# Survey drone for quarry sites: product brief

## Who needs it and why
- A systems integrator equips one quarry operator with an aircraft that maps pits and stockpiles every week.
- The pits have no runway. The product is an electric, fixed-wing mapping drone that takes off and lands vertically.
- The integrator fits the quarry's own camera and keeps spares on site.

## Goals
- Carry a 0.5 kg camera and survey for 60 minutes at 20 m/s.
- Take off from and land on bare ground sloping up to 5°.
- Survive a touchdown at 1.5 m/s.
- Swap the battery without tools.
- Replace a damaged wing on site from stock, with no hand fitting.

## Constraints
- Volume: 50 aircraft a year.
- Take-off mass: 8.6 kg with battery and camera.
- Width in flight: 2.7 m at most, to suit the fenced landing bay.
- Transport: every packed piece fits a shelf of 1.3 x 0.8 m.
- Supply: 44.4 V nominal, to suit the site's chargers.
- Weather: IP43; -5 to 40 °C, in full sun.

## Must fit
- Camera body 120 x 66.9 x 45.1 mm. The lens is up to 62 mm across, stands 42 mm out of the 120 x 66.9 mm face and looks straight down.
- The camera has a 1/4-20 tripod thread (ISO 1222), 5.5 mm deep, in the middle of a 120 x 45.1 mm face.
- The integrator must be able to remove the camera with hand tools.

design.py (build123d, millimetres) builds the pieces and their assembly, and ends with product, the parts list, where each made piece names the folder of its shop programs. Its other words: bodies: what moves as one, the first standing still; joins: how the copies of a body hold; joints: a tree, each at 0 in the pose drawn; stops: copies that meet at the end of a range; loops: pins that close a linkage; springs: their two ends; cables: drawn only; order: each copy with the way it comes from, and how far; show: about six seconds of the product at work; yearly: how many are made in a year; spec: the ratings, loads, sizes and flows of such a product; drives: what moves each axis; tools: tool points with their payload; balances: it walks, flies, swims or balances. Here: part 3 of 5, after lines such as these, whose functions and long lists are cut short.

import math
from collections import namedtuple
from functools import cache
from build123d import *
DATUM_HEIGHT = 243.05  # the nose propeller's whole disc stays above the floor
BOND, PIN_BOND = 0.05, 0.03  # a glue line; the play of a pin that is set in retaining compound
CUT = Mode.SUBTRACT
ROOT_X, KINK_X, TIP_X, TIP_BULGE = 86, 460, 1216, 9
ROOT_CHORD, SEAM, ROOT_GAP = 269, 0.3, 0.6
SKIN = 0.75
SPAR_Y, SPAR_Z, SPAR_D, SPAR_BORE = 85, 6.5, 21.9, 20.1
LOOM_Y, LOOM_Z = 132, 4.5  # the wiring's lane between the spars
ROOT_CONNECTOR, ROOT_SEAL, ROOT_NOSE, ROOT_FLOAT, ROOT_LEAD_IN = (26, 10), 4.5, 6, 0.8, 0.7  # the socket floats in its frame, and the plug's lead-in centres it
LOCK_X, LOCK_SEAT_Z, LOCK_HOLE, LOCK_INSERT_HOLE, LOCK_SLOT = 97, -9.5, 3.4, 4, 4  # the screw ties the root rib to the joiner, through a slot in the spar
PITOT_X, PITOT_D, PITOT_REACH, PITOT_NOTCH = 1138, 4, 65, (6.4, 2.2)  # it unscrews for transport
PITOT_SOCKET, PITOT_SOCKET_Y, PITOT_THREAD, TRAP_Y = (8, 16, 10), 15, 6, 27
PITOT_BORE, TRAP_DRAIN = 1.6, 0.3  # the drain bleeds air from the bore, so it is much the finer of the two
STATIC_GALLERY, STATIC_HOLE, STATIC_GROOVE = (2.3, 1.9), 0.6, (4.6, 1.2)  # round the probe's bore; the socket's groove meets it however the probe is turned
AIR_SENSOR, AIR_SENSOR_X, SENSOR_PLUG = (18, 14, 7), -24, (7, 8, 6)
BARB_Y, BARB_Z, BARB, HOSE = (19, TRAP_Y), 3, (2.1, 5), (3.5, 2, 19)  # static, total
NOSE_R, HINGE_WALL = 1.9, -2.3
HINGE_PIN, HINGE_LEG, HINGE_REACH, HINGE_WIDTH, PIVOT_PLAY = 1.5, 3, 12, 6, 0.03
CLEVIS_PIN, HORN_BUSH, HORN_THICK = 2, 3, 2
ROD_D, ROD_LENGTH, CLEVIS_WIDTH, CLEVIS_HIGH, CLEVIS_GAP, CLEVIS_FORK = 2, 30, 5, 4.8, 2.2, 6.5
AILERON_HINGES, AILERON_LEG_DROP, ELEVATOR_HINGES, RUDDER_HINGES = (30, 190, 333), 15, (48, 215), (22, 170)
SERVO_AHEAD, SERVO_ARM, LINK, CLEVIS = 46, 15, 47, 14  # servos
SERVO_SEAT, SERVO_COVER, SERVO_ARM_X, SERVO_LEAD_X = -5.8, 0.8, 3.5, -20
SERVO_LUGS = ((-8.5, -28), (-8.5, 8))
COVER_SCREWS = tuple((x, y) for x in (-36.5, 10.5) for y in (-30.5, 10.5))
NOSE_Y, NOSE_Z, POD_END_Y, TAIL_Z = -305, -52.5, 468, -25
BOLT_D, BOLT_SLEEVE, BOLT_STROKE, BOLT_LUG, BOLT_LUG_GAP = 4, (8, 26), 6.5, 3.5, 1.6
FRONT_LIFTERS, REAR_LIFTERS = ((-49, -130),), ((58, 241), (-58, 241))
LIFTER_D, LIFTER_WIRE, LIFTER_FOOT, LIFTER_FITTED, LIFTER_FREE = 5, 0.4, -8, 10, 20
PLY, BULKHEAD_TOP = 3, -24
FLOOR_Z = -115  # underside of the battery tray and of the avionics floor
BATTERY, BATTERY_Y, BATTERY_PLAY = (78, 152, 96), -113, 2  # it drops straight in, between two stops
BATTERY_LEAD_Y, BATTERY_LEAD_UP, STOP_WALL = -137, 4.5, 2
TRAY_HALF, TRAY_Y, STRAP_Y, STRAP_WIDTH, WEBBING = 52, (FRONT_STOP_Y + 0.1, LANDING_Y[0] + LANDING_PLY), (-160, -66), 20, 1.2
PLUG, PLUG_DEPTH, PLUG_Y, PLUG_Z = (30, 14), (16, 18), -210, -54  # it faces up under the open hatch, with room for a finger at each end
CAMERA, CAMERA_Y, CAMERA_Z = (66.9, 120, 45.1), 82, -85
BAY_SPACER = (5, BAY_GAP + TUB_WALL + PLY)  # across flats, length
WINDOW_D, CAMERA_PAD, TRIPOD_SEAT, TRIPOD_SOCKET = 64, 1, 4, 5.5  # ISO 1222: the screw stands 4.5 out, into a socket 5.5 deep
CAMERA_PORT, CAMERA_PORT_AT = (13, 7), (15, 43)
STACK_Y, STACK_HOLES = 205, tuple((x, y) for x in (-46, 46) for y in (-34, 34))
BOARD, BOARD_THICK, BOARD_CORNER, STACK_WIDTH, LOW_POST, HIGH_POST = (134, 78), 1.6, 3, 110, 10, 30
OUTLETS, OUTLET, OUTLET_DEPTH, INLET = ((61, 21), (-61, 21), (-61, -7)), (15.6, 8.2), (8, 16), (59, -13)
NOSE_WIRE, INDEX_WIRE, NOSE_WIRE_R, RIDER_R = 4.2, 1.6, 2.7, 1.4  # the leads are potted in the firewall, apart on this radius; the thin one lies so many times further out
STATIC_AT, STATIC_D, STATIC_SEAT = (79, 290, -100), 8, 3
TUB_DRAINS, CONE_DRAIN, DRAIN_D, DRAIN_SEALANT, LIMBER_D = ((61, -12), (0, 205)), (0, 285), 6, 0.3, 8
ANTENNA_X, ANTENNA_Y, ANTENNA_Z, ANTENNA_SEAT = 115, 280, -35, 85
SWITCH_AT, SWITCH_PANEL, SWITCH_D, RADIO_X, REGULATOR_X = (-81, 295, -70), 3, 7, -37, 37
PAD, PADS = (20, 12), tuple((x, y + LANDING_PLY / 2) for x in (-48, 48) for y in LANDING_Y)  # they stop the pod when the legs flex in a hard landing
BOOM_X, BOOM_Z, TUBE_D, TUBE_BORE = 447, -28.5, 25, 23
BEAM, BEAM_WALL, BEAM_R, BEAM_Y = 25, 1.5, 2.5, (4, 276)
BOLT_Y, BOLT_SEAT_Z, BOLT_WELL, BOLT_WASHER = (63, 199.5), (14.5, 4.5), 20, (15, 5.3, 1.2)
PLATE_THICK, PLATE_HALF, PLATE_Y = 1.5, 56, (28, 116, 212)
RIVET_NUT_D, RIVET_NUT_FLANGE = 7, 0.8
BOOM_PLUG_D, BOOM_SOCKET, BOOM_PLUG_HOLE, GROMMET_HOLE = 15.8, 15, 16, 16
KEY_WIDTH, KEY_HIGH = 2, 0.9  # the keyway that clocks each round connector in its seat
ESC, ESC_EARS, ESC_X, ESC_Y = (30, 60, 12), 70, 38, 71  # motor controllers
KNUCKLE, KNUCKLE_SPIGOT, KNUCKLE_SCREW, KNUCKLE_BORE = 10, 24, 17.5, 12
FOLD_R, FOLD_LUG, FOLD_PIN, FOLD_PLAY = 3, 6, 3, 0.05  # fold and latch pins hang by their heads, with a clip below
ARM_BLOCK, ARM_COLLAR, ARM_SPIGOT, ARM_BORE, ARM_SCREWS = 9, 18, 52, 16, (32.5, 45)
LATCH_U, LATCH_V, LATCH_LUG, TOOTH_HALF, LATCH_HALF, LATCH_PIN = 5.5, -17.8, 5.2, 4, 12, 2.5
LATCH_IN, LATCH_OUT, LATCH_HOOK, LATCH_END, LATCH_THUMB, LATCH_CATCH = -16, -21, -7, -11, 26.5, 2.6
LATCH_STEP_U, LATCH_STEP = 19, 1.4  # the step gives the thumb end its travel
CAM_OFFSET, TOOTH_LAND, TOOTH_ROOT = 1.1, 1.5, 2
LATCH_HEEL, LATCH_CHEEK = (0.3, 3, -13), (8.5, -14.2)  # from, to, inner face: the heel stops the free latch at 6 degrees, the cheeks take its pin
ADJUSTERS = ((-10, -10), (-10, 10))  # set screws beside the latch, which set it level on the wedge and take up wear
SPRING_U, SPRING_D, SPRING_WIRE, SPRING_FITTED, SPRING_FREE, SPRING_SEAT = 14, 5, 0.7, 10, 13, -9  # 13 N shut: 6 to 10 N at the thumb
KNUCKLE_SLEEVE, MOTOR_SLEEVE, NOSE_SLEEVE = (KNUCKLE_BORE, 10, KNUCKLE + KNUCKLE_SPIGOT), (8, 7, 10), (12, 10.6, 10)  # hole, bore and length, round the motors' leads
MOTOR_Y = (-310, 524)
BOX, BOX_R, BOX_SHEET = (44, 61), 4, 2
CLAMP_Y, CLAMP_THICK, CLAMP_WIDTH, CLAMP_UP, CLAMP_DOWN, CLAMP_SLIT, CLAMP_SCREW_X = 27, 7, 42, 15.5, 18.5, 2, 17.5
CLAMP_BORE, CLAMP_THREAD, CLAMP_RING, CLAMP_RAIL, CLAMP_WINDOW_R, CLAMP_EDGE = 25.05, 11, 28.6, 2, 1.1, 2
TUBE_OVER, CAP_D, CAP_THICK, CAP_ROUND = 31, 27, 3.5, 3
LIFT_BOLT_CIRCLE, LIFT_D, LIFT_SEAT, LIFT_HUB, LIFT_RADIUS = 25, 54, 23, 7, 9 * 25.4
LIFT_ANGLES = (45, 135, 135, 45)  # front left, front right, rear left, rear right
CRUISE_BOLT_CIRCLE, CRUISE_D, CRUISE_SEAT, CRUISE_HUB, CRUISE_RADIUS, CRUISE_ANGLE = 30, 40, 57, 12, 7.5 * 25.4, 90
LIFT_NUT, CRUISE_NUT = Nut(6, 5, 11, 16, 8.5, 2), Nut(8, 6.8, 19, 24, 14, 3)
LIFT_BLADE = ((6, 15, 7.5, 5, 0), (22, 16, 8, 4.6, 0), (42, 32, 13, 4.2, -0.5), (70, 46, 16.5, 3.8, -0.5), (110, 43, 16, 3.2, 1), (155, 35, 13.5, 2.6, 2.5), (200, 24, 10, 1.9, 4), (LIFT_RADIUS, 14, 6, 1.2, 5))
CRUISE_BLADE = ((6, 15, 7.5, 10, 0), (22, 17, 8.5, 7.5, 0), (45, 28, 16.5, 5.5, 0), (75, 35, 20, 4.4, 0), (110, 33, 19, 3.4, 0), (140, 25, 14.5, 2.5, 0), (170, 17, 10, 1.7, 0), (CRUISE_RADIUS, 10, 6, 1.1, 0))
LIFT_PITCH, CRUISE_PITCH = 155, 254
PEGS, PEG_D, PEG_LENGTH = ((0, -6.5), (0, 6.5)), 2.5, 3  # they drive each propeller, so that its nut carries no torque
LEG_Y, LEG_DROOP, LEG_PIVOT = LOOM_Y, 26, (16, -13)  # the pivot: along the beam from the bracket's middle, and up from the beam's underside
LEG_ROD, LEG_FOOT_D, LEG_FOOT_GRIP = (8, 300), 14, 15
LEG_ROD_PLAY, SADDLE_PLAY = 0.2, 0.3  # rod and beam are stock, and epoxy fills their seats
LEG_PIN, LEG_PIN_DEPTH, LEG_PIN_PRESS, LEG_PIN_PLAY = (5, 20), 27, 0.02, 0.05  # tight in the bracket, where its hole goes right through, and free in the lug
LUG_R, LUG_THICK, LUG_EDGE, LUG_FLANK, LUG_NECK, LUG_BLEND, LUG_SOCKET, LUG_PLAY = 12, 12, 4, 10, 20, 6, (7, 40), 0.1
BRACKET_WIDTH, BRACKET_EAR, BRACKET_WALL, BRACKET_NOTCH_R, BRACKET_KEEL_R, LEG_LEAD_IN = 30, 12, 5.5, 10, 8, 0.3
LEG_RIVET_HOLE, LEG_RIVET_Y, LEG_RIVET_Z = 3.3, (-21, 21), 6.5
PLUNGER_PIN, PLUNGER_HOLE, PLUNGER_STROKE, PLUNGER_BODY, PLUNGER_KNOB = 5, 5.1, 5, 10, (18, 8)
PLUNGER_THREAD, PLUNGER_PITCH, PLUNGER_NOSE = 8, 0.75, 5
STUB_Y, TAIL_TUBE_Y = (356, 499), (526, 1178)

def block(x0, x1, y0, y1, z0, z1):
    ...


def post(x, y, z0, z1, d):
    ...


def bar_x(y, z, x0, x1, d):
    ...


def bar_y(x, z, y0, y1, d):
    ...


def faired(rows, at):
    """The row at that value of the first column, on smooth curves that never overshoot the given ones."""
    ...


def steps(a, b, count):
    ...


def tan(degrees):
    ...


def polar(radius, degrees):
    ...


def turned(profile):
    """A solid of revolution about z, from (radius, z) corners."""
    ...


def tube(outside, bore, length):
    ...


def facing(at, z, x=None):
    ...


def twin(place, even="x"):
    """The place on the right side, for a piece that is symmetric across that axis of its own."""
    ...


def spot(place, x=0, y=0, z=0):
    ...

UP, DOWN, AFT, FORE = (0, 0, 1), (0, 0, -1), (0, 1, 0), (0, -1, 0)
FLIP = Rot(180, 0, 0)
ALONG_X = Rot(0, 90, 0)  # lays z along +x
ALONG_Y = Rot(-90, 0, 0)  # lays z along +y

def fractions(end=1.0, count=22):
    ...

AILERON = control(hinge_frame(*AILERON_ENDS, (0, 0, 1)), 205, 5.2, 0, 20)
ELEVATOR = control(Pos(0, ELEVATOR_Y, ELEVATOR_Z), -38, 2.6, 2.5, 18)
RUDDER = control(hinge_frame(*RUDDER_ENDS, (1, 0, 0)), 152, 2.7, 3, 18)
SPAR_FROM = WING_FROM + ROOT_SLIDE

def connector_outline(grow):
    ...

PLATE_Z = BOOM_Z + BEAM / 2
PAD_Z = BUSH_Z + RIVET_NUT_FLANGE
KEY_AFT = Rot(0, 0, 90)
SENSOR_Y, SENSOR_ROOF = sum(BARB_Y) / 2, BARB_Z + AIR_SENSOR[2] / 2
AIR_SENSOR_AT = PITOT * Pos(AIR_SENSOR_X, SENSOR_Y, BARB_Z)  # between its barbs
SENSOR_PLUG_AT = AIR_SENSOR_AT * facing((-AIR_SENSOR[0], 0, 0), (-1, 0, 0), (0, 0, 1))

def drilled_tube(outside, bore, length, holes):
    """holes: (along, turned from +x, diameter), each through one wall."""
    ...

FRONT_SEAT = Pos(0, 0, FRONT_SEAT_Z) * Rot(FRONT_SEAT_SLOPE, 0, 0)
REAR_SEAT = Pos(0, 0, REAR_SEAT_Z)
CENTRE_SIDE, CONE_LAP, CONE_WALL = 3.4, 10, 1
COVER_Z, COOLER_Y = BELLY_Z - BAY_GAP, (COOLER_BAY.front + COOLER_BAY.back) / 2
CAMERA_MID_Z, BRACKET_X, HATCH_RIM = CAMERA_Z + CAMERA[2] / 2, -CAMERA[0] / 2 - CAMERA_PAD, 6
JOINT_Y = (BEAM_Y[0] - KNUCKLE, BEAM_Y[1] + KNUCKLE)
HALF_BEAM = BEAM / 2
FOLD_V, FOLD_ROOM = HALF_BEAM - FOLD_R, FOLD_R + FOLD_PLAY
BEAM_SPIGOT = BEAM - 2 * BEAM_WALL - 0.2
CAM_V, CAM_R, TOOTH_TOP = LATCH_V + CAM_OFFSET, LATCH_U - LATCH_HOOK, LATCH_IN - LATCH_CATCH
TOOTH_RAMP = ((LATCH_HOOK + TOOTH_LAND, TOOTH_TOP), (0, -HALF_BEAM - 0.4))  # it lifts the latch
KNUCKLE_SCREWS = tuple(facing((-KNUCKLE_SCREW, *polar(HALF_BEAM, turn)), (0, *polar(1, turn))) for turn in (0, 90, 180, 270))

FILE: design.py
def fold_relief():
    """What the boom knuckle leaves free above and below its lug; the long face stops the folded arm."""
    with BuildSketch() as relief:
        with Locations((0, FOLD_V)):
            Circle(FOLD_ROOM)
            Rectangle(2 * FOLD_ROOM, 2 * FOLD_ROOM, align=(Align.CENTER, Align.MIN))
    return relief.sketch


def tooth_outline():
    """The hook's flat face touches the arc; a round root joins that to the knuckle's side."""
    on_cam = lambda v: (LATCH_U - math.sqrt(CAM_R ** 2 - (v - CAM_V) ** 2), v)
    foot = on_cam(-HALF_BEAM)
    with BuildSketch() as tooth:
        with BuildLine():
            ThreePointArc(foot, on_cam(CAM_V), on_cam(TOOTH_TOP))
            Polyline(on_cam(TOOTH_TOP), *TOOTH_RAMP, (0, 1 - HALF_BEAM), (-KNUCKLE, 1 - HALF_BEAM), (-KNUCKLE, -HALF_BEAM), foot)
        make_face()
        fillet(tooth.vertices().sort_by_distance(foot)[0], TOOTH_ROOT)
    return tooth.sketch


@cache
def make_boom_knuckle():
    with BuildPart() as knuckle:
        add(block(-KNUCKLE, 0, -HALF_BEAM, HALF_BEAM, -HALF_BEAM, HALF_BEAM))
        with BuildSketch(Plane.YZ.offset(-KNUCKLE)):
            RectangleRounded(BEAM_SPIGOT, BEAM_SPIGOT, BEAM_R)
        extrude(amount=-KNUCKLE_SPIGOT)
        for way in (1, -1):
            extrude(Pos(0, 0, way * FOLD_LUG) * fold_relief(), HALF_BEAM, (0, 0, way), mode=CUT)
        add(post(0, FOLD_V, -FOLD_LUG, FOLD_LUG, 2 * FOLD_R))
        extrude(tooth_outline(), TOOTH_HALF, both=True)
        add([bar_x(0, 0, -40, 5, KNUCKLE_BORE), post(0, FOLD_V, -20, 20, FOLD_PIN)], mode=CUT)
        add([at * post(0, 0, -HALF_BEAM, 0, 3) for at in KNUCKLE_SCREWS], mode=CUT)
    return knuckle.part


LATCH_LUG_R, COLLAR_R, ARM_SPIGOT_D, FORK_V, SPRING_POCKET = 2.5, TUBE_D / 2 - 0.1, TUBE_BORE - 0.08, FOLD_V - FOLD_R - 1.6, SPRING_D + 0.5


@cache
def make_arm_knuckle():
    spigot = ARM_SPIGOT_D / 2
    with BuildPart() as knuckle:
        add([block(0, ARM_BLOCK, -HALF_BEAM, HALF_BEAM, -HALF_BEAM, HALF_BEAM), post(0, FOLD_V, -HALF_BEAM, HALF_BEAM, 2 * FOLD_R)])
        add(block(-5, FOLD_ROOM + FOLD_PLAY, FORK_V, HALF_BEAM + 1, -FOLD_LUG - FOLD_PLAY, FOLD_LUG + FOLD_PLAY), mode=CUT)
        add(block(LATCH_U - LATCH_LUG_R, ARM_BLOCK, LATCH_V - LATCH_LUG_R, -HALF_BEAM, -LATCH_LUG, LATCH_LUG))
        add(ALONG_X * turned([(0, ARM_BLOCK), (COLLAR_R, ARM_BLOCK), (COLLAR_R, ARM_COLLAR), (spigot, ARM_COLLAR), (spigot, ARM_SPIGOT - 0.6), (spigot - 0.6, ARM_SPIGOT), (0, ARM_SPIGOT)]))
        add([bar_x(0, 0, -5, 60, KNUCKLE_BORE), bar_x(0, 0, ARM_COLLAR + 2, 60, ARM_BORE)], mode=CUT)
        add([post(0, FOLD_V, -20, 20, FOLD_PIN), post(LATCH_U, LATCH_V, -20, 20, LATCH_PIN), *(bar_x(v, z, -1, ARM_BLOCK + 1, 3) for v, z in ADJUSTERS)], mode=CUT)
        add([*(post(u, 0, -20, 20, 3) for u in ARM_SCREWS), bar_y(SPRING_U, 0, -HALF_BEAM, SPRING_SEAT, SPRING_POCKET)], mode=CUT)
    return knuckle.part


LATCH_PLAN = ((LATCH_END, -LATCH_HALF), (ARM_BLOCK + 2, -LATCH_HALF), (LATCH_THUMB, -6), (LATCH_THUMB, 6), (ARM_BLOCK + 2, LATCH_HALF), (LATCH_END, LATCH_HALF))
LATCH_WINDOW = (LATCH_HOOK, ARM_BLOCK + 1.3, LATCH_LUG + 0.5)


@cache
def make_latch():
    """Its window drops over the tooth and wedges there; a thumb on the tapered end lifts it off. Even without friction the spring holds it against 2.6 N m on the arm, over the rotor's 1.5."""
    (start, end, half), (heel_from, heel_to, heel), (cheek_to, cheek) = LATCH_WINDOW, LATCH_HEEL, LATCH_CHEEK
    with BuildPart() as latch:
        with BuildSketch(Plane.XZ.offset(-heel)) as plan:
            Polygon(*LATCH_PLAN, align=None)
            fillet(plan.vertices(), 2)
            with Locations(((start + end) / 2, 0)):
                RectangleRounded(end - start, 2 * half, 1.5, mode=CUT)
        extrude(amount=heel - LATCH_OUT)
        for a, b, face in ((LATCH_END - 1, heel_from, LATCH_IN), (heel_to, cheek_to, cheek), (cheek_to, LATCH_STEP_U, LATCH_IN), (LATCH_STEP_U, LATCH_THUMB + 1, LATCH_IN - LATCH_STEP)):
            add(block(a, b, face, 0, -LATCH_HALF - 1, LATCH_HALF + 1), mode=CUT)
        add([post(LATCH_U, LATCH_V, -20, 20, LATCH_PIN), bar_y(SPRING_U, 0, SPRING_SEAT - SPRING_FITTED, -15, SPRING_POCKET)], mode=CUT)
    return latch.part


@cache
def make_latch_spring():
    return tube(SPRING_D, SPRING_D - 2 * SPRING_WIRE, SPRING_FITTED)


ARM_REACH = (JOINT_Y[0] - MOTOR_Y[0], MOTOR_Y[1] - JOINT_Y[1])  # from the joint to the motor, front and rear
LEAD_HOLE = 19  # the motor's leads leave the tube this far inboard of the motor


@cache
def make_arm_tube(reach):
    holes = [*((u - ARM_COLLAR, 180, 3.2) for u in ARM_SCREWS), (reach - ARM_COLLAR - LEAD_HOLE, 0, MOTOR_SLEEVE[0])]
    return drilled_tube(TUBE_D, TUBE_BORE, reach + TUBE_OVER - ARM_COLLAR, holes)


def clamp_windows():
    """The four openings between a clamp's ring and its frame."""
    inset, middle = 2 * CLAMP_WINDOW_R, (CLAMP_UP - CLAMP_DOWN) / 2
    with BuildSketch() as corners:
        with Locations((0, middle)):
            Rectangle(CLAMP_RING - inset, CLAMP_UP + CLAMP_DOWN - 2 * CLAMP_RAIL - inset)
        Circle((CLAMP_RING + inset) / 2, mode=CUT)
    return [Face(face.outer_wire().offset_2d(CLAMP_WINDOW_R)) for face in corners.faces()]


@cache
def make_tube_clamp():
    """A slit collar, its bore along z and its top toward +y. Both screws come up through the motor plate; one draws the slit shut."""
    with BuildPart() as clamp:
        with BuildSketch():
            with Locations((0, (CLAMP_UP - CLAMP_DOWN) / 2)):
                Rectangle(CLAMP_WIDTH, CLAMP_UP + CLAMP_DOWN)
            Circle(CLAMP_BORE / 2, mode=CUT)
            add(clamp_windows(), mode=CUT)
        extrude(amount=CLAMP_THICK / 2, both=True)
        fillet([edge for edge in clamp.edges().filter_by(Axis.Y) if abs(edge.center().X) > CLAMP_SCREW_X], CLAMP_EDGE)
        add(block(0, CLAMP_WIDTH, -CLAMP_SLIT / 2, CLAMP_SLIT / 2, -CLAMP_THICK, CLAMP_THICK), mode=CUT)
        for x in (-CLAMP_SCREW_X, CLAMP_SCREW_X):
            add([bar_y(x, 0, -30, CLAMP_SLIT / 2, 3.4), bar_y(x, 0, 0, CLAMP_THREAD, 3), bar_y(x, 0, 0, CLAMP_THREAD + 1.5, 2.5)], mode=CUT)
    return clamp.part


CLAMP_SCREWS = tuple((x, y) for x in (-CLAMP_SCREW_X, CLAMP_SCREW_X) for y in (-CLAMP_Y, CLAMP_Y))
LIFT_SCREWS = tuple(polar(LIFT_BOLT_CIRCLE / 2, 45 + 90 * k) for k in range(4))


@cache
def make_motor_plate():
    with BuildPart() as plate:
        with BuildSketch():
            RectangleRounded(*BOX, BOX_R)
            Circle(6, mode=CUT)
            with Locations(*CLAMP_SCREWS, *LIFT_SCREWS):
                Circle(3.4 / 2, mode=CUT)
            with Locations((0, LEAD_HOLE), (0, -LEAD_HOLE)):
                Circle(MOTOR_SLEEVE[0] / 2, mode=CUT)
        extrude(amount=BOX_SHEET)
    return plate.part


@cache
def make_box_lid():
    with BuildPart() as lid:
        with BuildSketch():
            RectangleRounded(*BOX, BOX_R)
        extrude(amount=BOX_SHEET)
    return lid.part


# A leg bracket lies with its origin under the beam's middle, and x outboard. A pivot's x runs along the folded leg, and its y along the leg that is out.
HALF_BRACKET, SADDLE, FORK_GAP = BRACKET_WIDTH / 2, BEAM + SADDLE_PLAY, LUG_THICK + LUG_PLAY
FORK_FLOOR, FORK_BACK = HALF_BRACKET - BRACKET_WALL, LUG_R + LUG_PLAY
LEG_PIVOTS = [Pos(FORK_FLOOR - FORK_BACK, way * LEG_PIVOT[0], LEG_PIVOT[1]) * Rot(turn, 0, 0) * Rot(0, 0, 180) for way, turn in ((-1, LEG_DROOP), (1, 180 - LEG_DROOP))]  # front, rear
LEG_PIN_SEATS = [at * turn * Pos(0, 0, -LEG_PIN[1] / 2) for at, turn in zip(LEG_PIVOTS, (Pos(), FLIP))]  # z points up the pin, from its lower end
PLUNGER_SEAT = facing((-FORK_BACK - BRACKET_WALL, 0, 0), (-1, 0, 0), UP)  # from the pivot
LUG_BORES = (facing((LUG_SOCKET[1], 0, 0), (-1, 0, 0)), facing((-LUG_R, 0, 0), (1, 0, 0)), facing((0, LUG_R, 0), FORE))  # the rod's; the plunger's, folded and out
LUG_BORE_SIZES = ((LEG_ROD[0] + LEG_ROD_PLAY, LUG_SOCKET[1] - LUG_SOCKET[0]), *[(PLUNGER_HOLE, PLUNGER_STROKE)] * 2)


def led_in(d, depth):
    """A hole along z, with a chamfer at its mouth."""
    return turned([(0, 0), (d / 2 + LEG_LEAD_IN, 0), (d / 2, LEG_LEAD_IN), (d / 2, depth), (0, depth)])


def bracket_outline():
    """Seen along the span: two leaning cheeks below, and ears that pass the beam's grommets."""
    chin, brow = (Vector(LEG_PIVOT) + Vector(LUG_FLANK, way * LEG_PIN[1] / 2).rotate(Axis.Z, -LEG_DROOP) for way in (-1, 1))
    side = [(chin.X, chin.Y), (brow.X, brow.Y), (brow.X, BRACKET_EAR)]
    keel = (0, chin.Y + chin.X * tan(LEG_DROOP))
    with BuildSketch() as outline:
        Polygon(keel, *side, *((-y, z) for y, z in side[::-1]), align=None)
        fillet(outline.vertices().sort_by_distance(keel)[0], BRACKET_KEEL_R)
        with Locations((0, HALF_BEAM)):
            Circle(BRACKET_NOTCH_R, mode=CUT)
    return outline.sketch


@cache
def make_leg_bracket():
    """A saddle, bonded and riveted under the beam, with a fork for each leg. A fork's back stops the folded leg, and its floor the leg that is out."""
    with BuildPart() as bracket:
        extrude(Plane.YZ * bracket_outline(), HALF_BRACKET, both=True)
        add(block(-SADDLE / 2, SADDLE / 2, -50, 50, 0, BRACKET_EAR), mode=CUT)
        for at, seat in zip(LEG_PIVOTS, LEG_PIN_SEATS):
            with BuildSketch(Plane(at * Pos(-FORK_BACK, 0, 0) * Plane.YZ.location)):
                with Locations((-FORK_BACK, 0)):
                    RectangleRounded(4 * LUG_R, FORK_GAP, LUG_EDGE, align=(Align.MIN, Align.CENTER))
            extrude(amount=BRACKET_WIDTH, mode=CUT)
            add([seat * led_in(LEG_PIN[0] - LEG_PIN_PRESS, LEG_PIN_DEPTH), at * PLUNGER_SEAT * post(0, 0, -BRACKET_WALL, 0, PLUNGER_THREAD)], mode=CUT)
        add([bar_x(y, LEG_RIVET_Z, -BRACKET_WIDTH, BRACKET_WIDTH, LEG_RIVET_HOLE) for y in LEG_RIVET_Y], mode=CUT)
    return bracket.part


def lug_outline():
    side = [(0, LUG_R), (LUG_FLANK + 2, LUG_R), (LUG_NECK, LUG_THICK / 2), (LUG_SOCKET[1], LUG_THICK / 2)]
    with BuildSketch() as outline:
        Polygon(*((x, -y) for x, y in side), *side[::-1], align=None)
        Circle(LUG_R)
        fillet(outline.vertices().filter_by_position(Axis.X, LUG_FLANK, LUG_NECK + 1), LUG_BLEND)
    return outline.sketch


@cache
def make_leg_lug():
    """The rod is bonded in its socket; the plunger drops into one of two holes in its rim."""
    with BuildPart() as lug:
        extrude(lug_outline(), LUG_THICK / 2, both=True)
        fillet([edge for edge in lug.edges() if abs(edge.center().Z) > LUG_EDGE and edge.center().X < LUG_SOCKET[1] - 1], LUG_EDGE)
        add([at * led_in(*size) for at, size in zip(LUG_BORES, LUG_BORE_SIZES)], mode=CUT)
        add([turn * Pos(0, 0, -LUG_THICK / 2) * led_in(LEG_PIN[0] + LEG_PIN_PLAY, LUG_THICK / 2) for turn in (Pos(), FLIP)], mode=CUT)
    return lug.part


NUT_RUN_OUT, NUT_BAR_AT = 2, 0.8


def nut_dome(nut):
    """(radius, z) at the start, the middle and the end of a propeller nut's dome."""
    return (nut.d / 2, 0.3 * nut.length), (0.37 * nut.d, 0.68 * nut.length), (0.1 * nut.d, nut.length)


def propeller_nut(nut):
    shoulder, middle, tip = nut_dome(nut)
    drilled, core, thread = nut.tapped + NUT_RUN_OUT, nut.core / 2, nut.thread / 2
    with BuildPart() as body:
        with BuildSketch(Plane.XZ):
            with BuildLine():
                ThreePointArc(shoulder, middle, tip)
                Polyline(tip, (0, nut.length), (0, drilled + core * tan(20)), (core, drilled), (core, nut.tapped), (thread, nut.tapped), (thread, 0), (nut.d / 2, 0), shoulder)
            make_face()
        revolve(axis=Axis.Z)
        add(bar_x(0, NUT_BAR_AT * nut.length, -nut.d, nut.d, nut.bar), mode=CUT)
    return body.part


@cache
def make_lift_nut():
    return propeller_nut(LIFT_NUT)


def make_cruise_nut():
    return propeller_nut(CRUISE_NUT)


# ---------------------------------------------------------------- bought units

# Thrust passes from a shoulder on the shaft, or the ring at its end, through one bearing to the step between the two. The ring is one with the shaft
BEARING_WIDTH, BEARING_SUNK, BEARING_LAND = 5, 1, 0.9


def bearing_places(stack):
    return BEARING_SUNK, stack[1] + 1 - BEARING_WIDTH


def stator(foot_d, foot, hub_d, seat_d, stack, stack_r, teeth, screws, thread):
    """An outrunner's foot, bearing tube and laminations; z runs from the mounting face to the propeller."""
    near, far = bearing_places(stack)
    with BuildPart() as body:
        Cylinder(foot_d / 2, foot, align=(Align.CENTER, Align.CENTER, Align.MIN))
        add(post(0, 0, 0, stack[1] + 1, hub_d))
        with BuildSketch(Plane.XY.offset(stack[0])):
            Circle(stack_r[0])
            with PolarLocations(sum(stack_r) / 2 - 0.5, teeth):
                Rectangle(stack_r[1] - stack_r[0] + 1, 1.4)
        extrude(amount=stack[1] - stack[0])
        add([post(0, 0, -1, near + BEARING_WIDTH, seat_d), post(0, 0, far, 60, seat_d), post(0, 0, -1, 60, seat_d - 2 * BEARING_LAND)], mode=CUT)
        add([post(x, y, -1, foot + 1, thread) for x, y in screws], mode=CUT)
    return body.part


def winding(stack, stack_r, teeth, head):
    """One coil round each tooth, on a ring of end turns."""
    inner, outer = stack_r[0] + 0.2, stack_r[1] - 0.4
    width = 2 * inner * tan(180 / teeth) - 0.3
    with BuildPart() as coil:
        with BuildSketch(Plane.YZ.offset(inner)):
            with Locations((0, sum(stack) / 2)):
                SlotOverall(stack[1] - stack[0] + 2 * head, width, rotation=90)
                Rectangle(1.4, stack[1] - stack[0], mode=CUT)
        extrude(amount=outer - inner)
    with BuildPart() as coils:
        add(Pos(0, 0, stack[0] - 1.6) * tube(2 * inner + 2, 2 * inner - 2, 1.2))
        with PolarLocations(0, teeth):
            add(coil.part)
    return coils.part

def bell(d, rim, end, gap_r, poles, hub_d, seat, shaft, shaft_to, spokes, stack):
    near, far = bearing_places(stack)
    with BuildPart() as rotor:
        with BuildSketch(Plane.XY.offset(rim)):
            Circle(d / 2)
            Circle(d / 2 - 1.3, mode=CUT)
            with PolarLocations((gap_r + d / 2 - 1) / 2, poles):
                Rectangle(d / 2 - 1 - gap_r, 1.5 * math.pi * gap_r / poles)
        extrude(amount=end - rim)
        with BuildSketch(Plane.XY.offset(end)):
            Circle(d / 2)
            Circle(gap_r - 0.5, mode=CUT)
            Circle(hub_d / 2)
            with PolarLocations(gap_r / 2, spokes, 45):
                Rectangle(gap_r, 2.5)
        extrude(amount=1.5)
        add([turned([(0, end), (hub_d / 2, end), (hub_d / 2 - 1, seat), (0, seat)]), post(0, 0, 0.3, shaft_to, shaft), *(post(x, y, end, seat + PEG_LENGTH, PEG_D) for x, y in PEGS)])
        add([post(0, 0, a, b, shaft + 2 * BEARING_LAND) for a, b in ((0.3, near), (far + BEARING_WIDTH, end))])
    return rotor.part


LIFT_STACK, LIFT_STACK_R = (8, 16), (16, 23.6)
CRUISE_STACK, CRUISE_STACK_R = (11, 40), (11.5, 16.8)
CRUISE_SCREWS = tuple(polar(CRUISE_BOLT_CIRCLE / 2, 45 + 90 * k) for k in range(4))
LIFT_SHAFT_TO, CRUISE_SHAFT_TO = LIFT_SEAT + LIFT_HUB + 7, CRUISE_SEAT + CRUISE_HUB + 12


@cache
def make_lift_stator():
    return stator(31, 4.5, 17, 13, LIFT_STACK, LIFT_STACK_R, 24, LIFT_SCREWS, 3)


@cache
def make_lift_winding():
    return winding(LIFT_STACK, LIFT_STACK_R, 24, 2.6)


@cache
def make_lift_bell():
    return bell(LIFT_D, 7.5, 19, 24, 28, 18, LIFT_SEAT, LIFT_NUT.thread, LIFT_SHAFT_TO, 6, LIFT_STACK)


def make_cruise_stator():
    """Its foot is a cross: the leads and the cooling air leave between the arms."""
    with BuildPart() as body:
        add(stator(CRUISE_D, 6, 19, 16, CRUISE_STACK, CRUISE_STACK_R, 24, CRUISE_SCREWS, 4))
        with BuildSketch():
            with PolarLocations(CRUISE_D / 2, 4):
                SlotOverall(18, 11)
        extrude(amount=7, mode=CUT)
    return body.part


def make_cruise_winding():
    return winding(CRUISE_STACK, CRUISE_STACK_R, 24, 3.5)


def make_cruise_bell():
    return bell(CRUISE_D, 8, 44, 17.2, 22, 18, CRUISE_SEAT, CRUISE_NUT.thread, CRUISE_SHAFT_TO, 3, CRUISE_STACK)


@cache
def make_motor_bearing(outside, bore):
    return tube(outside, bore + 0.04, BEARING_WIDTH)


def propeller(rows, pitch, hub_d, hub, bore, hand, motor):
    """It pulls toward +z when it turns about z, to the left (hand 1) or to the right (hand -1). The motor lies over it (1) or under it (-1)."""
    def section(r, chord, ahead, thick, rise):
        angle = min(math.degrees(math.atan(pitch / (2 * math.pi * r))), r * 0.9)
        along, across = Vector(*polar(1, angle)), Vector(*polar(1, angle + 90))

        def point(u, side):
            p = along * (ahead - u * chord) + across * (side * thick * (1.3 * u ** 0.5 * (1 - u) + 0.08 * u))
            return Vector(r, hand * p.X, rise + p.Y)

        upper, lower = (Edge.make_spline([point(u, side) for u in fractions(1, 6)], parameters=list(range(7))) for side in (1, -1))
        return Wire([upper, Edge.make_line(upper @ 1, lower @ 1), lower])

    blade = Solid.make_loft([section(*faired(rows, r)) for r in steps(rows[0][0], rows[-1][0], 18)])
    with BuildPart() as screw:
        Cylinder(hub_d / 2, hub)
        with PolarLocations(0, 2):
            add(blade)
        Hole(bore / 2 + 0.025)
        add([post(x, y, motor * hub, motor * (hub / 2 - PEG_LENGTH - 0.5), PEG_D + 0.05) for x, y in PEGS], mode=CUT)
    return screw.part


@cache
def make_lift_propeller(hand):
    return propeller(LIFT_BLADE, LIFT_PITCH, 22, LIFT_HUB, LIFT_NUT.thread, hand, 1)


def make_cruise_propeller():
    return propeller(CRUISE_BLADE, CRUISE_PITCH, 22, CRUISE_HUB, CRUISE_NUT.thread, 1, -1)


def case(length, width, height, radius=2):
    with BuildPart() as body:
        with BuildSketch():
            RectangleRounded(length, width, radius)
        extrude(amount=height)
    return body.part


ESC_EAR = 2.5


@cache
def make_motor_controller():
    with BuildPart() as unit:
        add([case(*ESC), case(10, ESC_EARS + 8, ESC_EAR, 4)])
        with Locations((0, 0, ESC[2])), GridLocations(4, 0, 7, 1):
            Box(2, ESC[1] - 8, 4, mode=CUT)
        with GridLocations(0, ESC_EARS, 1, 2):
            Hole(3.4 / 2)
    return unit.part


@cache
def make_servo_case():
    with BuildPart() as servo:
        add(block(-30, 0, -25, 5, -5, 5))
        add([block(x - 3.5, x + 3.5, y - 3, y + 3, -1, 1) for x, y in SERVO_LUGS])
        add([bar_x(0, 0, -4, 1, 5.1), *(post(x, y, -2, 2, 2.4) for x, y in SERVO_LUGS)], mode=CUT)
    return servo.part


@cache
def make_servo_arm():
    with BuildPart() as arm:
        with BuildSketch(Plane.YZ.offset(SERVO_ARM_X)):
            Circle(4)
            Polygon((-3.5, 0), (-2.4, -SERVO_ARM), (2.4, -SERVO_ARM), (3.5, 0), align=None)
            with Locations((0, -SERVO_ARM)):
                Circle(2.4)
                Circle((CLEVIS_PIN + PIVOT_PLAY) / 2, mode=CUT)
        extrude(amount=1, both=True)
        add(bar_x(0, 0, -3.9, SERVO_ARM_X, 5))
    return arm.part


@cache
def make_clevis():
    """The eye at the origin, the rod along +y."""
    with BuildPart() as fork:
        with BuildSketch(Plane.YZ):
            Circle(CLEVIS_HIGH / 2)
            Rectangle(CLEVIS_FORK + 2, CLEVIS_HIGH, align=(Align.MIN, Align.CENTER))
            Circle((CLEVIS_PIN + PIVOT_PLAY) / 2, mode=CUT)
        extrude(amount=CLEVIS_WIDTH / 2, both=True)
        add(bar_y(0, 0, CLEVIS_FORK, CLEVIS, CLEVIS_HIGH - 0.4))
        add([block(-CLEVIS_GAP / 2, CLEVIS_GAP / 2, -3, CLEVIS_FORK, -3, 3), bar_y(0, 0, 0, CLEVIS + 1, ROD_D)], mode=CUT)
    return fork.part


@cache
def make_hinge_leg():
    """A pinned hinge's fixed half: an eye about x, on a leg toward -y."""
    with BuildPart() as half:
        add([bar_x(0, 0, -HINGE_LEG / 2 - 0.1, HINGE_LEG / 2 + 0.1, 2 * NOSE_R), bar_y(0, 0, -HINGE_REACH, 0, HINGE_LEG)])
        add(bar_x(0, 0, -HINGE_WIDTH, HINGE_WIDTH, HINGE_PIN + PIVOT_PLAY), mode=CUT)
    return half.part


@cache
def make_hinge_fork():
    """Its moving half, with the pin, on a leg toward +y."""
    side, gap = HINGE_WIDTH / 2, HINGE_LEG / 2 + 0.15
    with BuildPart() as half:
        add([bar_x(0, 0, -side, side, 2 * NOSE_R), block(-side, side, 0, 4, -1.6, 1.6), bar_y(0, 0, 3, HINGE_REACH, HINGE_LEG)])
        add(block(-gap, gap, -3, NOSE_R + 0.2, -3, 3), mode=CUT)
        add(bar_x(0, 0, -side, side, HINGE_PIN))
    return half.part


@cache
def make_bolt_sleeve():
    d, length = BOLT_SLEEVE
    return turned([(BOLT_D / 2 + 0.02, -length), (d / 2, -length), (d / 2, 0), (d / 2 + 1, 0), (d / 2 + 1, 1.5), (BOLT_D / 2 + 0.02, 1.5)])


@cache
def make_hatch_bolt():
    r, tip = BOLT_D / 2, -BOLT_SLEEVE[1] - BOLT_STROKE
    return turned([(0, tip), (r - 0.8, tip), (r, tip + 0.8), (r, 1.5), (3, 1.5), (3, 6), (5.5, 7.5), (5.5, 9), (0, 9.5)])


@cache
def make_plunger_body():
    with BuildPart() as body:
        extrude(hexagon(10), 4)
        add(post(0, 0, -PLUNGER_NOSE, PLUNGER_BODY, PLUNGER_THREAD))
        Hole(PLUNGER_PIN / 2 + 0.02)
    return body.part


@cache
def make_plunger_pin():
    r, tip, knob, top = PLUNGER_PIN / 2, -PLUNGER_NOSE - PLUNGER_STROKE, PLUNGER_KNOB[0] / 2, PLUNGER_BODY + PLUNGER_KNOB[1]
    return turned([(0, tip), (r - 0.5, tip), (r, tip + 0.5), (r, PLUNGER_BODY), (knob / 2, PLUNGER_BODY), (knob, top - 3), (knob, top - 1), (knob - 1, top), (0, top)])


@cache
def make_leg_foot():
    """Its ball is centred on the rod's end."""
    with BuildPart() as foot:
        Sphere(LEG_FOOT_D / 2)
        add(post(0, 0, -LEG_FOOT_GRIP, 0, LEG_FOOT_D))
        add(post(0, 0, -LEG_FOOT_GRIP, 0, LEG_ROD[0] + 2 * BOND), mode=CUT)
    return foot.part


def make_battery():
    with BuildPart() as pack:
        Box(*BATTERY, align=(Align.CENTER, Align.CENTER, Align.MIN))
        fillet(pack.edges().filter_by(Axis.Y), 4)
        add(block(-8, 8, BATTERY_LEAD_Y - BATTERY_Y, BATTERY_LEAD_Y - BATTERY_Y + 10, BATTERY[2], BATTERY[2] + BATTERY_LEAD_UP + 3.5))  # where its leads leave
    return pack.part


@cache
def make_battery_strap():
    with BuildPart() as strap:
        with BuildSketch(Plane.XZ):
            with Locations((0, (BATTERY[2] + PLY) / 2)):
                RectangleRounded(BATTERY[0] + 2.4, BATTERY[2] + PLY + 2.4, 2.2)
                RectangleRounded(BATTERY[0], BATTERY[2] + PLY, 1, mode=CUT)
        extrude(amount=STRAP_WIDTH / 2, both=True)
    return strap.part


def make_lifting_loop():
    """Bonded down both sides of the battery; its slack lies in two folds, and stands 15 high when a finger draws it up."""
    half, top = BATTERY[0] / 2, BATTERY[2]
    inner = [(half, top - 75), (half, top - 34), (half + 7, top - 20), (half + 0.2, top - 2), (half - 2, top + 0.1)]
    outer = [(x + WEBBING, z) for x, z in inner[:3]] + [(half + 0.2 + WEBBING, top - 1.4), (half - 1.4, top + 0.1 + WEBBING)]
    across = lambda side: [*side, *((-x, z) for x, z in side[::-1])]
    with BuildPart() as loop:
        with BuildSketch(Plane.XZ):
            Polygon(*across(outer), *across(inner)[::-1], align=None)
        extrude(amount=STRAP_WIDTH / 2, both=True)
    return loop.part


def mating_prism(length, width, height):
    """A plug's nose or a socket's hollow. Two corners at its minus end, toward -x, are cut off, so that it mates one way only."""
    with BuildPart() as prism:
        with BuildSketch() as outline:
            Rectangle(length, width)
            chamfer(outline.vertices().group_by(Axis.X)[0], width / 4)
        extrude(amount=-height)
    return prism.part


def socket_shell(length, width, depth, hollow):
    """A plug's female half: its face at z = 0, its body below."""
    with BuildPart() as shell:
        add(Pos(0, 0, -depth) * case(length, width, depth, min(length, width) / 5))
        add(mating_prism(length - 3, width - 3, hollow), mode=CUT)
    return shell.part


def plug_shell(length, width, depth, nose, tight=0.0):
    """The male half: its body above z = 0."""
    with BuildPart() as shell:
        add([case(length, width, depth, min(length, width) / 5), mating_prism(length - 3 + tight, width - 3 + tight, nose)])
    return shell.part


ROOT_FRAME_Z, ROOT_RIB_Z, ROOT_SOCKET_DEPTH, ROOT_PLUG_DEPTH = -ROOT_GAP / 2 - CENTRE_SIDE, -1.5, 12, 10


@cache
def make_root_socket():
    """Its rib floats in the frame's groove."""
    with BuildPart() as socket:
        add(socket_shell(*ROOT_CONNECTOR, ROOT_SOCKET_DEPTH, ROOT_NOSE + 0.5))
        chamfer(socket.faces().sort_by(Axis.Z)[-1].inner_wires()[0].edges(), ROOT_LEAD_IN)
        with BuildSketch(Plane.XY.offset(ROOT_FRAME_Z + ROOT_RIB_Z)):
            add(connector_outline(2 * ROOT_FLOAT + 0.4))
            add(connector_outline(-0.5), mode=CUT)
        extrude(amount=ROOT_RIB_Z)
    return socket.part


@cache
def make_root_socket_frame():
    """Bonded to the inside of the centre section's wall."""
    with BuildPart() as frame:
        with BuildSketch(Plane.XY.offset(ROOT_FRAME_Z)):
            add(connector_outline(3 * ROOT_FLOAT + 1.6))
            add(connector_outline(ROOT_FLOAT), mode=CUT)
        extrude(amount=3 * ROOT_RIB_Z)
        extrude(Pos(0, 0, ROOT_FRAME_Z + ROOT_RIB_Z + BOND) * connector_outline(3 * ROOT_FLOAT + 0.4), ROOT_RIB_Z - BOND, mode=CUT)
    return frame.part


@cache
def make_root_plug():
    with BuildPart() as plug:
        add(plug_shell(*ROOT_CONNECTOR, ROOT_PLUG_DEPTH, ROOT_NOSE, -0.1))
        chamfer(plug.faces().sort_by(Axis.Z)[0].edges(), ROOT_LEAD_IN)
    return plug.part


def make_nose_potting():
    """Fills the sleeve round the cruise motor's leads, and keeps ram air and rain out of the pod."""
    with BuildPart() as potting:
        with BuildSketch():
            Circle(NOSE_SLEEVE[1] / 2)
            with PolarLocations(NOSE_WIRE_R, 3):
                Circle(NOSE_WIRE / 2, mode=CUT)
            with Locations(polar(RIDER_R * NOSE_WIRE_R, 60)):
                Circle(INDEX_WIRE / 2, mode=CUT)
        extrude(amount=-NOSE_SLEEVE[2])
    return potting.part


@cache
def make_static_port():
    """z runs outward from the pod's side; its holes keep out a wire of 1."""
    r, pitch = STATIC_D / 2, 1.3
    with BuildPart() as port:
        add(turned([(0, 0), (r - 0.7, 0), (r - 0.7, -STATIC_SEAT - 1), (r, -STATIC_SEAT - 1), (r, 0), (r + 1.5, 0), (r + 1, 0.6), (0, 0.6)]))
        Hole(0.4)
        for radius, count in ((pitch, 6), (2 * pitch, 12)):
            with PolarLocations(radius, count):
                Hole(0.4)
    return port.part


@cache
def make_drain_plug():
    """z runs up into the pod; water enters at floor level, under a cap that stops spray and wires."""
    r, bore = DRAIN_D / 2 - BOND, DRAIN_D / 2 - 1.2
    with BuildPart() as plug:
        add(turned([(bore, -0.8), (r + 1, -0.8), (r + 1.5, 0), (r, 0), (r, 5), (0, 5), (0, 4), (bore, 4)]))
        add(block(-DRAIN_D, DRAIN_D, -1.25, 1.25, CONE_WALL, 3.5), mode=CUT)
    return plug.part


def connector_key(d, z0, z1):
    return block(d / 2 - 1, d / 2 + KEY_HIGH - 0.1, BOND - KEY_WIDTH / 2, KEY_WIDTH / 2 - BOND, z0, z1)


@cache
def round_socket(d, depth, key, float_=0.0):
    with BuildPart() as shell:
        add([post(0, 0, -depth, 0, d), connector_key(d, -key, 0)])
        add(post(0, 0, -5, 0, d - 4 + 2 * float_), mode=CUT)
    return shell.part


@cache
def round_plug(d, depth, key):
    with BuildPart() as shell:
        add([post(0, 0, 0, depth, d), post(0, 0, -4.5, 0, d - 4), connector_key(d, 0, key)])
    return shell.part


def make_camera():
    with BuildPart() as camera:
        add([case(*CAMERA, 6), post(0, 0, -8, 0, 62), post(0, 0, -42, -8, 58)])
        add([post(0, 0, -43, -39, 48), bar_x(0, CAMERA[2] / 2, -40, TRIPOD_SOCKET - CAMERA[0] / 2, 6.35)], mode=CUT)
        add(Pos(*CAMERA_PORT_AT, CAMERA[2]) * KEY_AFT * mating_prism(CAMERA_PORT[0] - 3, CAMERA_PORT[1] - 3, 6), mode=CUT)
    return camera.part


def make_autopilot():
    with BuildPart() as unit:
        add([case(44, 72, 12, 3), case(38, 38, 28, 3)])
        with Locations((0, 0, 12)), GridLocations(13, 54, 3, 2):
            Box(10, 5, 8, mode=CUT)
    return unit.part


def make_receiver():
    with BuildPart() as puck:
        Cylinder(24, 14, align=(Align.CENTER, Align.CENTER, Align.MIN))
        fillet(puck.edges().sort_by(Axis.Z)[-1], 4)
    return puck.part


def make_pitot():
    """z runs forward from its socket's face; the static holes lie 40 ahead of the wing, and a gallery leads from them to the socket's groove."""
    tip, r = PITOT_SOCKET_Y + SKIN + PITOT_REACH, PITOT_D / 2
    inlet, outlet = tip - 25, PITOT_SOCKET_Y - BARB_Y[0]
    with BuildPart() as probe:
        add(turned([(PITOT_BORE / 2, -PITOT_THREAD), (r, -PITOT_THREAD), (r, tip - 3), (1, tip), (PITOT_BORE / 2, tip)]))
        add(Pos(0, 0, outlet - STATIC_HOLE) * tube(*STATIC_GALLERY, inlet - outlet + 2 * STATIC_HOLE), mode=CUT)
        add([bar_x(0, z, way * sum(STATIC_GALLERY) / 4, way * PITOT_D, STATIC_HOLE) for z in (inlet, outlet) for way in (1, -1)], mode=CUT)
    return probe.part


def make_pitot_socket():
    """The probe's bore ends in the trap, which drains at its foot; the barbs leave at its top."""
    (wide, long, high), (barb, reach), (groove, width) = PITOT_SOCKET, BARB, STATIC_GROOVE
    with BuildPart() as socket:
        add([block(-wide / 2, wide / 2, PITOT_SOCKET_Y, PITOT_SOCKET_Y + long, -high / 2, high / 2), *(bar_x(y, BARB_Z, -wide / 2 - reach, 0, barb) for y in BARB_Y)])
        add([bar_y(0, 0, 0, PITOT_SOCKET_Y + PITOT_THREAD + 1, PITOT_D), bar_y(0, 0, 0, TRAP_Y, PITOT_BORE), post(0, TRAP_Y, 1 - high / 2, high / 2 - 1, wide - 2), post(0, TRAP_Y, -high, 0, TRAP_DRAIN)], mode=CUT)
        add([*(bar_x(y, BARB_Z, -wide - reach, 0.8, 1.2) for y in BARB_Y), post(0, BARB_Y[0], 0, BARB_Z, 1), bar_y(0, 0, BARB_Y[0] - width / 2, BARB_Y[0] + width / 2, groove)], mode=CUT)
    return socket.part


def make_air_sensor():
    (long, wide, high), (barb, reach), ports = AIR_SENSOR, BARB, [y - SENSOR_Y for y in BARB_Y]
    with BuildPart() as sensor:
        add([block(-long, 0, -wide / 2, wide / 2, -high / 2, high / 2), *(bar_x(y, 0, 0, reach, barb) for y in ports)])
        add([bar_x(y, 0, -3, reach + 1, 1.2) for y in ports], mode=CUT)
        add(AIR_SENSOR_AT.inverse() * SENSOR_PLUG_AT * mating_prism(SENSOR_PLUG[0] - 3, SENSOR_PLUG[1] - 3, 4.5), mode=CUT)
    return sensor.part


@cache
def make_antenna_base():
    """z runs outward from the pod's side; the stud is an SMA socket, 1/4-36."""
    reach = ANTENNA_X - ANTENNA_SEAT
    with BuildPart() as base:
        add([post(0, 0, -9, 0, 6.35), post(0, 0, 0, reach - 6, 10), post(0, 0, 0, reach + 5, 5)])
    return base.part


@cache
def make_antenna_whip():
    """It swivels about z, and points along x."""
    with BuildPart() as whip:
        add([post(0, 0, -6, 6, 13), ALONG_X * turned([(0, 0), (5.5, 0), (5.5, 95), (2.8, 130), (2.4, 167), (0, 168)])])
        add(post(0, 0, -7, 5.1, 5), mode=CUT)
    return whip.part


def make_arming_switch():
    with BuildPart() as switch:
        add([post(0, 0, -SWITCH_PANEL - 14, -SWITCH_PANEL, 10), post(0, 0, -SWITCH_PANEL, 3, SWITCH_D), post(0, 0, 3, 6, 4)])
    return switch.part


@cache
def panel_nut(flats, d):
    with BuildPart() as nut:
        extrude(hexagon(flats), 2)
        Hole(d / 2)
    return nut.part


# ---------------------------------------------------------------- standard parts

def hexagon(flats, z=0):
    with BuildSketch(Plane.XY.offset(z)) as outline:
        RegularPolygon(flats / 2, 6, major_radius=False)
    return outline.sketch


def screw(d, length, head, key, key_depth):
    """head: (radius, z) corners from the bearing face up."""
    with BuildPart() as body:
        add(turned([(0, -length), (0.38 * d, -length), (d / 2, 0.12 * d - length), (d / 2, 0), *head, (0, head[-1][1])]))
        extrude(hexagon(key, head[-1][1] - key_depth), key_depth, mode=CUT)
    return body.part


@cache
def cap_screw(d, length):
    r = {3: 2.75, 4: 3.5}[d]
    return screw(d, length, [(r, 0), (r, 0.9 * d), (0.9 * r, d)], {3: 2.5, 4: 3}[d], 0.55 * d)


@cache
def button_screw(d, length):
    r, k = 0.95 * d, 0.55 * d
    return screw(d, length, [(r, 0), (r, 0.15 * k), (0.9 * r, 0.4 * k), (0.7 * r, 0.75 * k), (0.42 * r, k)], 0.62 * d, 0.6 * k)


@cache
def tapping_screw(d, length):
    r, k = 0.95 * d, 0.83 * d
    with BuildPart() as body:
        add(turned([(0, -length), (0.1 * d, -length), (d / 2, 0.8 * d - length), (d / 2, 0), (r, 0), (r, 0.58 * k), (0.66 * r, k), (0, k)]))
        with Locations((0, 0, k)), PolarLocations(0, 2, angular_range=180):
            Box(d, 0.2 * d, k, mode=CUT)
    return body.part


@cache
def thumb_screw(d, length):
    return turned([(0, -length), (0.38 * d, -length), (d / 2, 0.12 * d - length), (d / 2, 0), (2 * d, 0), (2 * d, 2.5), (0, 2.5)])


@cache
def set_screw(d, length):
    with BuildPart() as body:
        add(turned([(0, -length), (0.38 * d, -length), (d / 2, 0.12 * d - length), (d / 2, 0), (0, 0)]))
        extrude(hexagon(d / 2), -0.39 * length, mode=CUT)
    return body.part


@cache
def make_lock_nut():
    with BuildPart() as nut:
        extrude(hexagon(5.5), 2.4)
        add(turned([(0, 2.4), (2.6, 2.4), (2.2, 4), (0, 4)]))
        Hole(3 / 2)
    return nut.part


@cache
def make_pushrod():
    r = ROD_D / 2
    return turned([(0, 0), (r, 0), (r, 0.24 - ROD_LENGTH), (r - 0.24, -ROD_LENGTH), (0, -ROD_LENGTH)])


@cache
def make_rod_nut():
    with BuildPart() as nut:
        extrude(hexagon(4), 1.6)
        Hole(ROD_D / 2)
    return nut.part


@cache
def clip_pin(d, grip, clip):
    """Its head bears at z = 0, and its groove begins where the grip ends."""
    r, head, groove, land = d / 2, d / 2 + 0.8, clip.groove / 2, -grip - clip.thick - 0.05
    return turned([(0, 0.8), (head - 0.3, 0.8), (head, 0.5), (head, 0), (r, 0), (r, -grip), (groove, -grip), (groove, land), (r, land), (r, land - 0.7), (r - 0.3, land - 1), (0, land - 1)])


@cache
def e_clip(clip):
    """Open toward +x."""
    with BuildPart() as ring:
        with BuildSketch():
            Circle(clip.outside / 2)
            Circle(clip.groove / 2, mode=CUT)
            Rectangle(clip.outside, 0.85 * clip.groove, align=(Align.MIN, Align.CENTER), mode=CUT)
        extrude(amount=clip.thick)
    return ring.part


@cache
def dowel(d, length):
    return turned([(0, 0), (0.4 * d, 0), (d / 2, 0.1 * d), (d / 2, length - 0.1 * d), (0.4 * d, length), (0, length)])


@cache
def insert(d, length):
    return turned([(d / 2, 0), (d / 2 + 0.5, 0), (d / 2 + 0.5, -length), (d / 2, -length)])


@cache
def make_rivet_nut():
    """As set: its bulge draws plate and beam against its flange."""
    r, grip = RIVET_NUT_D / 2, PLATE_THICK + BEAM_WALL
    return turned([(2.5, RIVET_NUT_FLANGE), (5, RIVET_NUT_FLANGE), (5, 0), (r, 0), (r, -grip), (r + 1, -grip), (r + 1, -grip - 1), (r, -grip - 1.5), (r, -12), (2.5, -12)])


@cache
def make_blind_rivet():
    """As set: its shank fills the holes, and its bulb lies inside the beam."""
    r, grip = LEG_RIVET_HOLE / 2, HALF_BRACKET - HALF_BEAM + BEAM_WALL
    return turned([(0, 0.9), (r, 0.9), (2 * r, 0.3), (2 * r, 0), (r, 0), (r, -grip), (r + 0.7, -grip), (r + 0.7, -grip - 1.5), (r, -grip - 3), (0, -grip - 3)])


@cache
def make_grommet():
    r, bore = GROMMET_HOLE / 2, GROMMET_HOLE / 2 - 1
    return turned([(bore, 1), (r + 1, 1), (r + 1, 0), (r, 0), (r, -BEAM_WALL), (r + 0.6, -BEAM_WALL), (r + 0.6, -BEAM_WALL - 1), (bore, -BEAM_WALL - 1)])


@cache
def sleeve(hole, bore, length):
    return tube(hole - 2 * BOND, bore, length)


@cache
def make_spacer(length, stud):
    with BuildPart() as spacer:
        extrude(hexagon(5.5), length)
        add(post(0, 0, length - 8 if stud else 0, length, 3), mode=CUT)
        if stud:
            add(post(0, 0, -stud, 0, 3))
    return spacer.part


@cache
def make_belly_spacer():
    flats, length = BAY_SPACER
    with BuildPart() as spacer:
        extrude(hexagon(flats), length)
        add(post(0, 0, length, length + 0.8, 9))
        Hole(3 / 2)
    return spacer.part


@cache
def disc(d, thick):
    return turned([(0, 0), (d / 2, 0), (d / 2, thick), (0, thick)])


@cache
def make_belly_pad():
    d, high = PAD
    return turned([(0, 0), (d / 2, 0), (0.42 * d, -high), (0, -high)])


# ---------------------------------------------------------------- where each copy lies, from the datum

DATUM = Pos(0, 0, DATUM_HEIGHT)
SIDES = (("Left", 1), ("Right", -1))


def paired(places, even="x"):
    """Each place, followed by its twin on the right."""
    return [each for place in places for each in (place, twin(place, even))]


SPAR_ROOT = Pos(SPAR_FROM, 0, 0)
ROOT_PLUG = facing((ROOT_X + ROOT_GAP / 2, LOOM_Y, LOOM_Z), (1, 0, 0), FORE)
LOCK = Pos(LOCK_X, SPAR_Y, LOCK_SEAT_Z) * FLIP
CONTROLS = (("left aileron", AILERON), ("right aileron", AILERON), ("elevator", ELEVATOR), ("rudder", RUDDER))


def each_control(places, even):
    """places gives a control's places; the right aileron's are the left's twins."""
    return [twin(place, even) if name.startswith("right") else place for name, link in CONTROLS for place in places(link)]


def clevis_places(link):
    ends = (link.arm_eye, link.horn_eye)
    return [link.hinge * facing(a, Vector(1, 0, 0).cross(b - a), (1, 0, 0)) for a, b in (ends, ends[::-1])]


SERVOS = each_control(lambda link: [link.servo], "z")
SERVO_ARMS = each_control(lambda link: [link.servo], "y")
SERVO_COVERS = each_control(lambda link: [link.servo * Pos(0, 0, SERVO_SEAT - SERVO_COVER / 2)], "z")
SERVO_SCREW_PLACES = each_control(lambda link: [link.servo * Pos(x, y, -1) * FLIP for x, y in SERVO_LUGS], "x")
COVER_SCREW_PLACES = each_control(lambda link: [link.servo * Pos(x, y, SERVO_SEAT - SERVO_COVER) * FLIP for x, y in COVER_SCREWS], "x")
CLEVISES = each_control(clevis_places, "x")
CLEVIS_PINS = each_control(lambda link: [link.hinge * facing(eye + Vector(CLEVIS_WIDTH / 2, 0, 0), (1, 0, 0), UP) for eye in (link.arm_eye, link.horn_eye)], "y")
PUSHRODS = each_control(lambda link: [clevis_places(link)[0] * Pos(0, (LINK + ROD_LENGTH) / 2, 0) * ALONG_Y], "x")
ROD_NUTS = [at * Pos(0, CLEVIS, 0) * ALONG_Y for at in CLEVISES]
HINGES = each_control(lambda link: [link.hinge], "y")
HORN_BUSHES = each_control(lambda link: [link.hinge * Pos(link.horn_eye) * Pos(-HORN_THICK / 2, 0, 0) * ALONG_X], "y")
HINGE_SPOTS = (AILERON_HINGES, [-x for x in AILERON_HINGES], [way * x for way in (1, -1) for x in ELEVATOR_HINGES], RUDDER_HINGES)
HINGE_FRAMES = [AILERON.hinge, twin(AILERON.hinge), ELEVATOR.hinge, RUDDER.hinge]
HINGE_LEGS = [frame * Pos(x, 0, 0) for frame, spots in zip(HINGE_FRAMES, HINGE_SPOTS) for x in spots]
HINGE_FORKS = [at * Rot(-AILERON_LEG_DROP * (k < 2 * len(AILERON_HINGES)), 0, 0) for k, at in enumerate(HINGE_LEGS)]

BOOM = Pos(BOOM_X, 0, BOOM_Z)
ARMS = ("front left", "front right", "rear left", "rear right")
ARM_WAYS = (FORE, FORE, AFT, AFT)
KNUCKLES = paired([facing((BOOM_X, JOINT_Y[0], BOOM_Z), UP, FORE), facing((BOOM_X, JOINT_Y[1], BOOM_Z), DOWN, AFT)], "z")
FOLD_PINS = [facing(spot(at, 0, FOLD_V) + Vector(0, 0, HALF_BEAM), UP, spot(at) - spot(at, y=1)) for at in KNUCKLES]  # x: the way that the clip goes on

LATCH_PINS = [facing(spot(at, LATCH_U, LATCH_V) + Vector(0, 0, LATCH_HALF), UP, spot(at, y=1) - spot(at)) for at in KNUCKLES]
ARM_TUBES = [facing(spot(place, ARM_COLLAR), way, DOWN) for place, way in zip(KNUCKLES, ARM_WAYS)]
MOTORS = [Pos(x, y, BOOM_Z) for y in MOTOR_Y for x in (BOOM_X, -BOOM_X)]
FOOT_DROP = CLAMP_DOWN + BOX_SHEET
LIFT_FEET = [place * Pos(0, 0, -FOOT_DROP) * FLIP for place in MOTORS]
LIFT_PROPELLERS = [place * Pos(0, 0, -FOOT_DROP - LIFT_SEAT - LIFT_HUB / 2) * Rot(0, 0, angle) for place, angle in zip(MOTORS, LIFT_ANGLES)]
LIFT_HANDS = (-1, 1, 1, -1)  # diagonal pairs turn alike, so that the rotors can steer in yaw
LIFT_BEARING_Z, CRUISE_BEARING_Z = bearing_places(LIFT_STACK), bearing_places(CRUISE_STACK)
CONTROLLERS = [*paired([Pos(BOOM_X + x, ESC_Y, PLATE_Z) * FLIP for x in (-ESC_X, ESC_X)]), Pos(0, COOLER_Y, COVER_Z) * Rot(0, 0, 90)]
BOOM_PLUGS = [Pos(x, LOOM_Y, PAD_Z) * KEY_AFT * FLIP for x in (BOOM_X, -BOOM_X)]
BOOM_SCREWS = [paired([Pos(BOOM_X, y, z)]) for y, z in zip(BOLT_Y, BOLT_SEAT_Z)]  # front, rear
LEG_BRACKETS = [Pos(sign * BOOM_X, LEG_Y, BOOM_Z - HALF_BEAM) * Rot(0, 0, 90 - 90 * sign) for _, sign in SIDES]
LEGS, LEG_PINS = paired([LEG_BRACKETS[0] * at for at in LEG_PIVOTS], "z"), paired([LEG_BRACKETS[0] * at for at in LEG_PIN_SEATS])
LEG_RIVETS = [at * facing((way * HALF_BRACKET, y, LEG_RIVET_Z), (way, 0, 0)) for at in LEG_BRACKETS for way in (1, -1) for y in LEG_RIVET_Y]
CAP_PLACES = [*(facing(spot(motor) + Vector(way) * TUBE_OVER, way) for motor, way in zip(MOTORS, ARM_WAYS)), facing((0, TAIL_TUBE_Y[1], TAIL_Z), AFT)]

STACK = Pos(0, STACK_Y, FLOOR_Z + PLY)
BOARD_Z, DECK_UP = LOW_POST, LOW_POST + BOARD_THICK + HIGH_POST
DECK = STACK * Pos(0, 0, DECK_UP + PLY)
DAMPER = 4
# Each plug's plus contact lies toward its own +x.
BATTERY_PLUG = Pos(0, PLUG_Y, PLUG_Z) * Rot(0, 0, 180)
INLET_PLUG = STACK * Pos(*INLET, BOARD_Z + BOARD_THICK + PLUG_DEPTH[0]) * Rot(0, 0, -90)
OUTLET_PLUGS = [STACK * Pos(x, y, BOARD_Z + BOARD_THICK + OUTLET_DEPTH[0]) * KEY_AFT for x, y in OUTLETS]
CAMERA_PLUG = Pos(0, CAMERA_Y, CAMERA_Z + CAMERA[2]) * Pos(*CAMERA_PORT_AT) * KEY_AFT
ANTENNA = facing((ANTENNA_SEAT, ANTENNA_Y, ANTENNA_Z), (1, 0, 0), FORE)
CAMERA_SEAT = facing((BRACKET_X, CAMERA_Y, CAMERA_MID_Z), (1, 0, 0), UP)
LIFTERS = [seat * Pos(x, y, LIFTER_FOOT) for seat, spots in ((FRONT_SEAT, FRONT_LIFTERS), (REAR_SEAT, REAR_LIFTERS)) for x, y in spots]
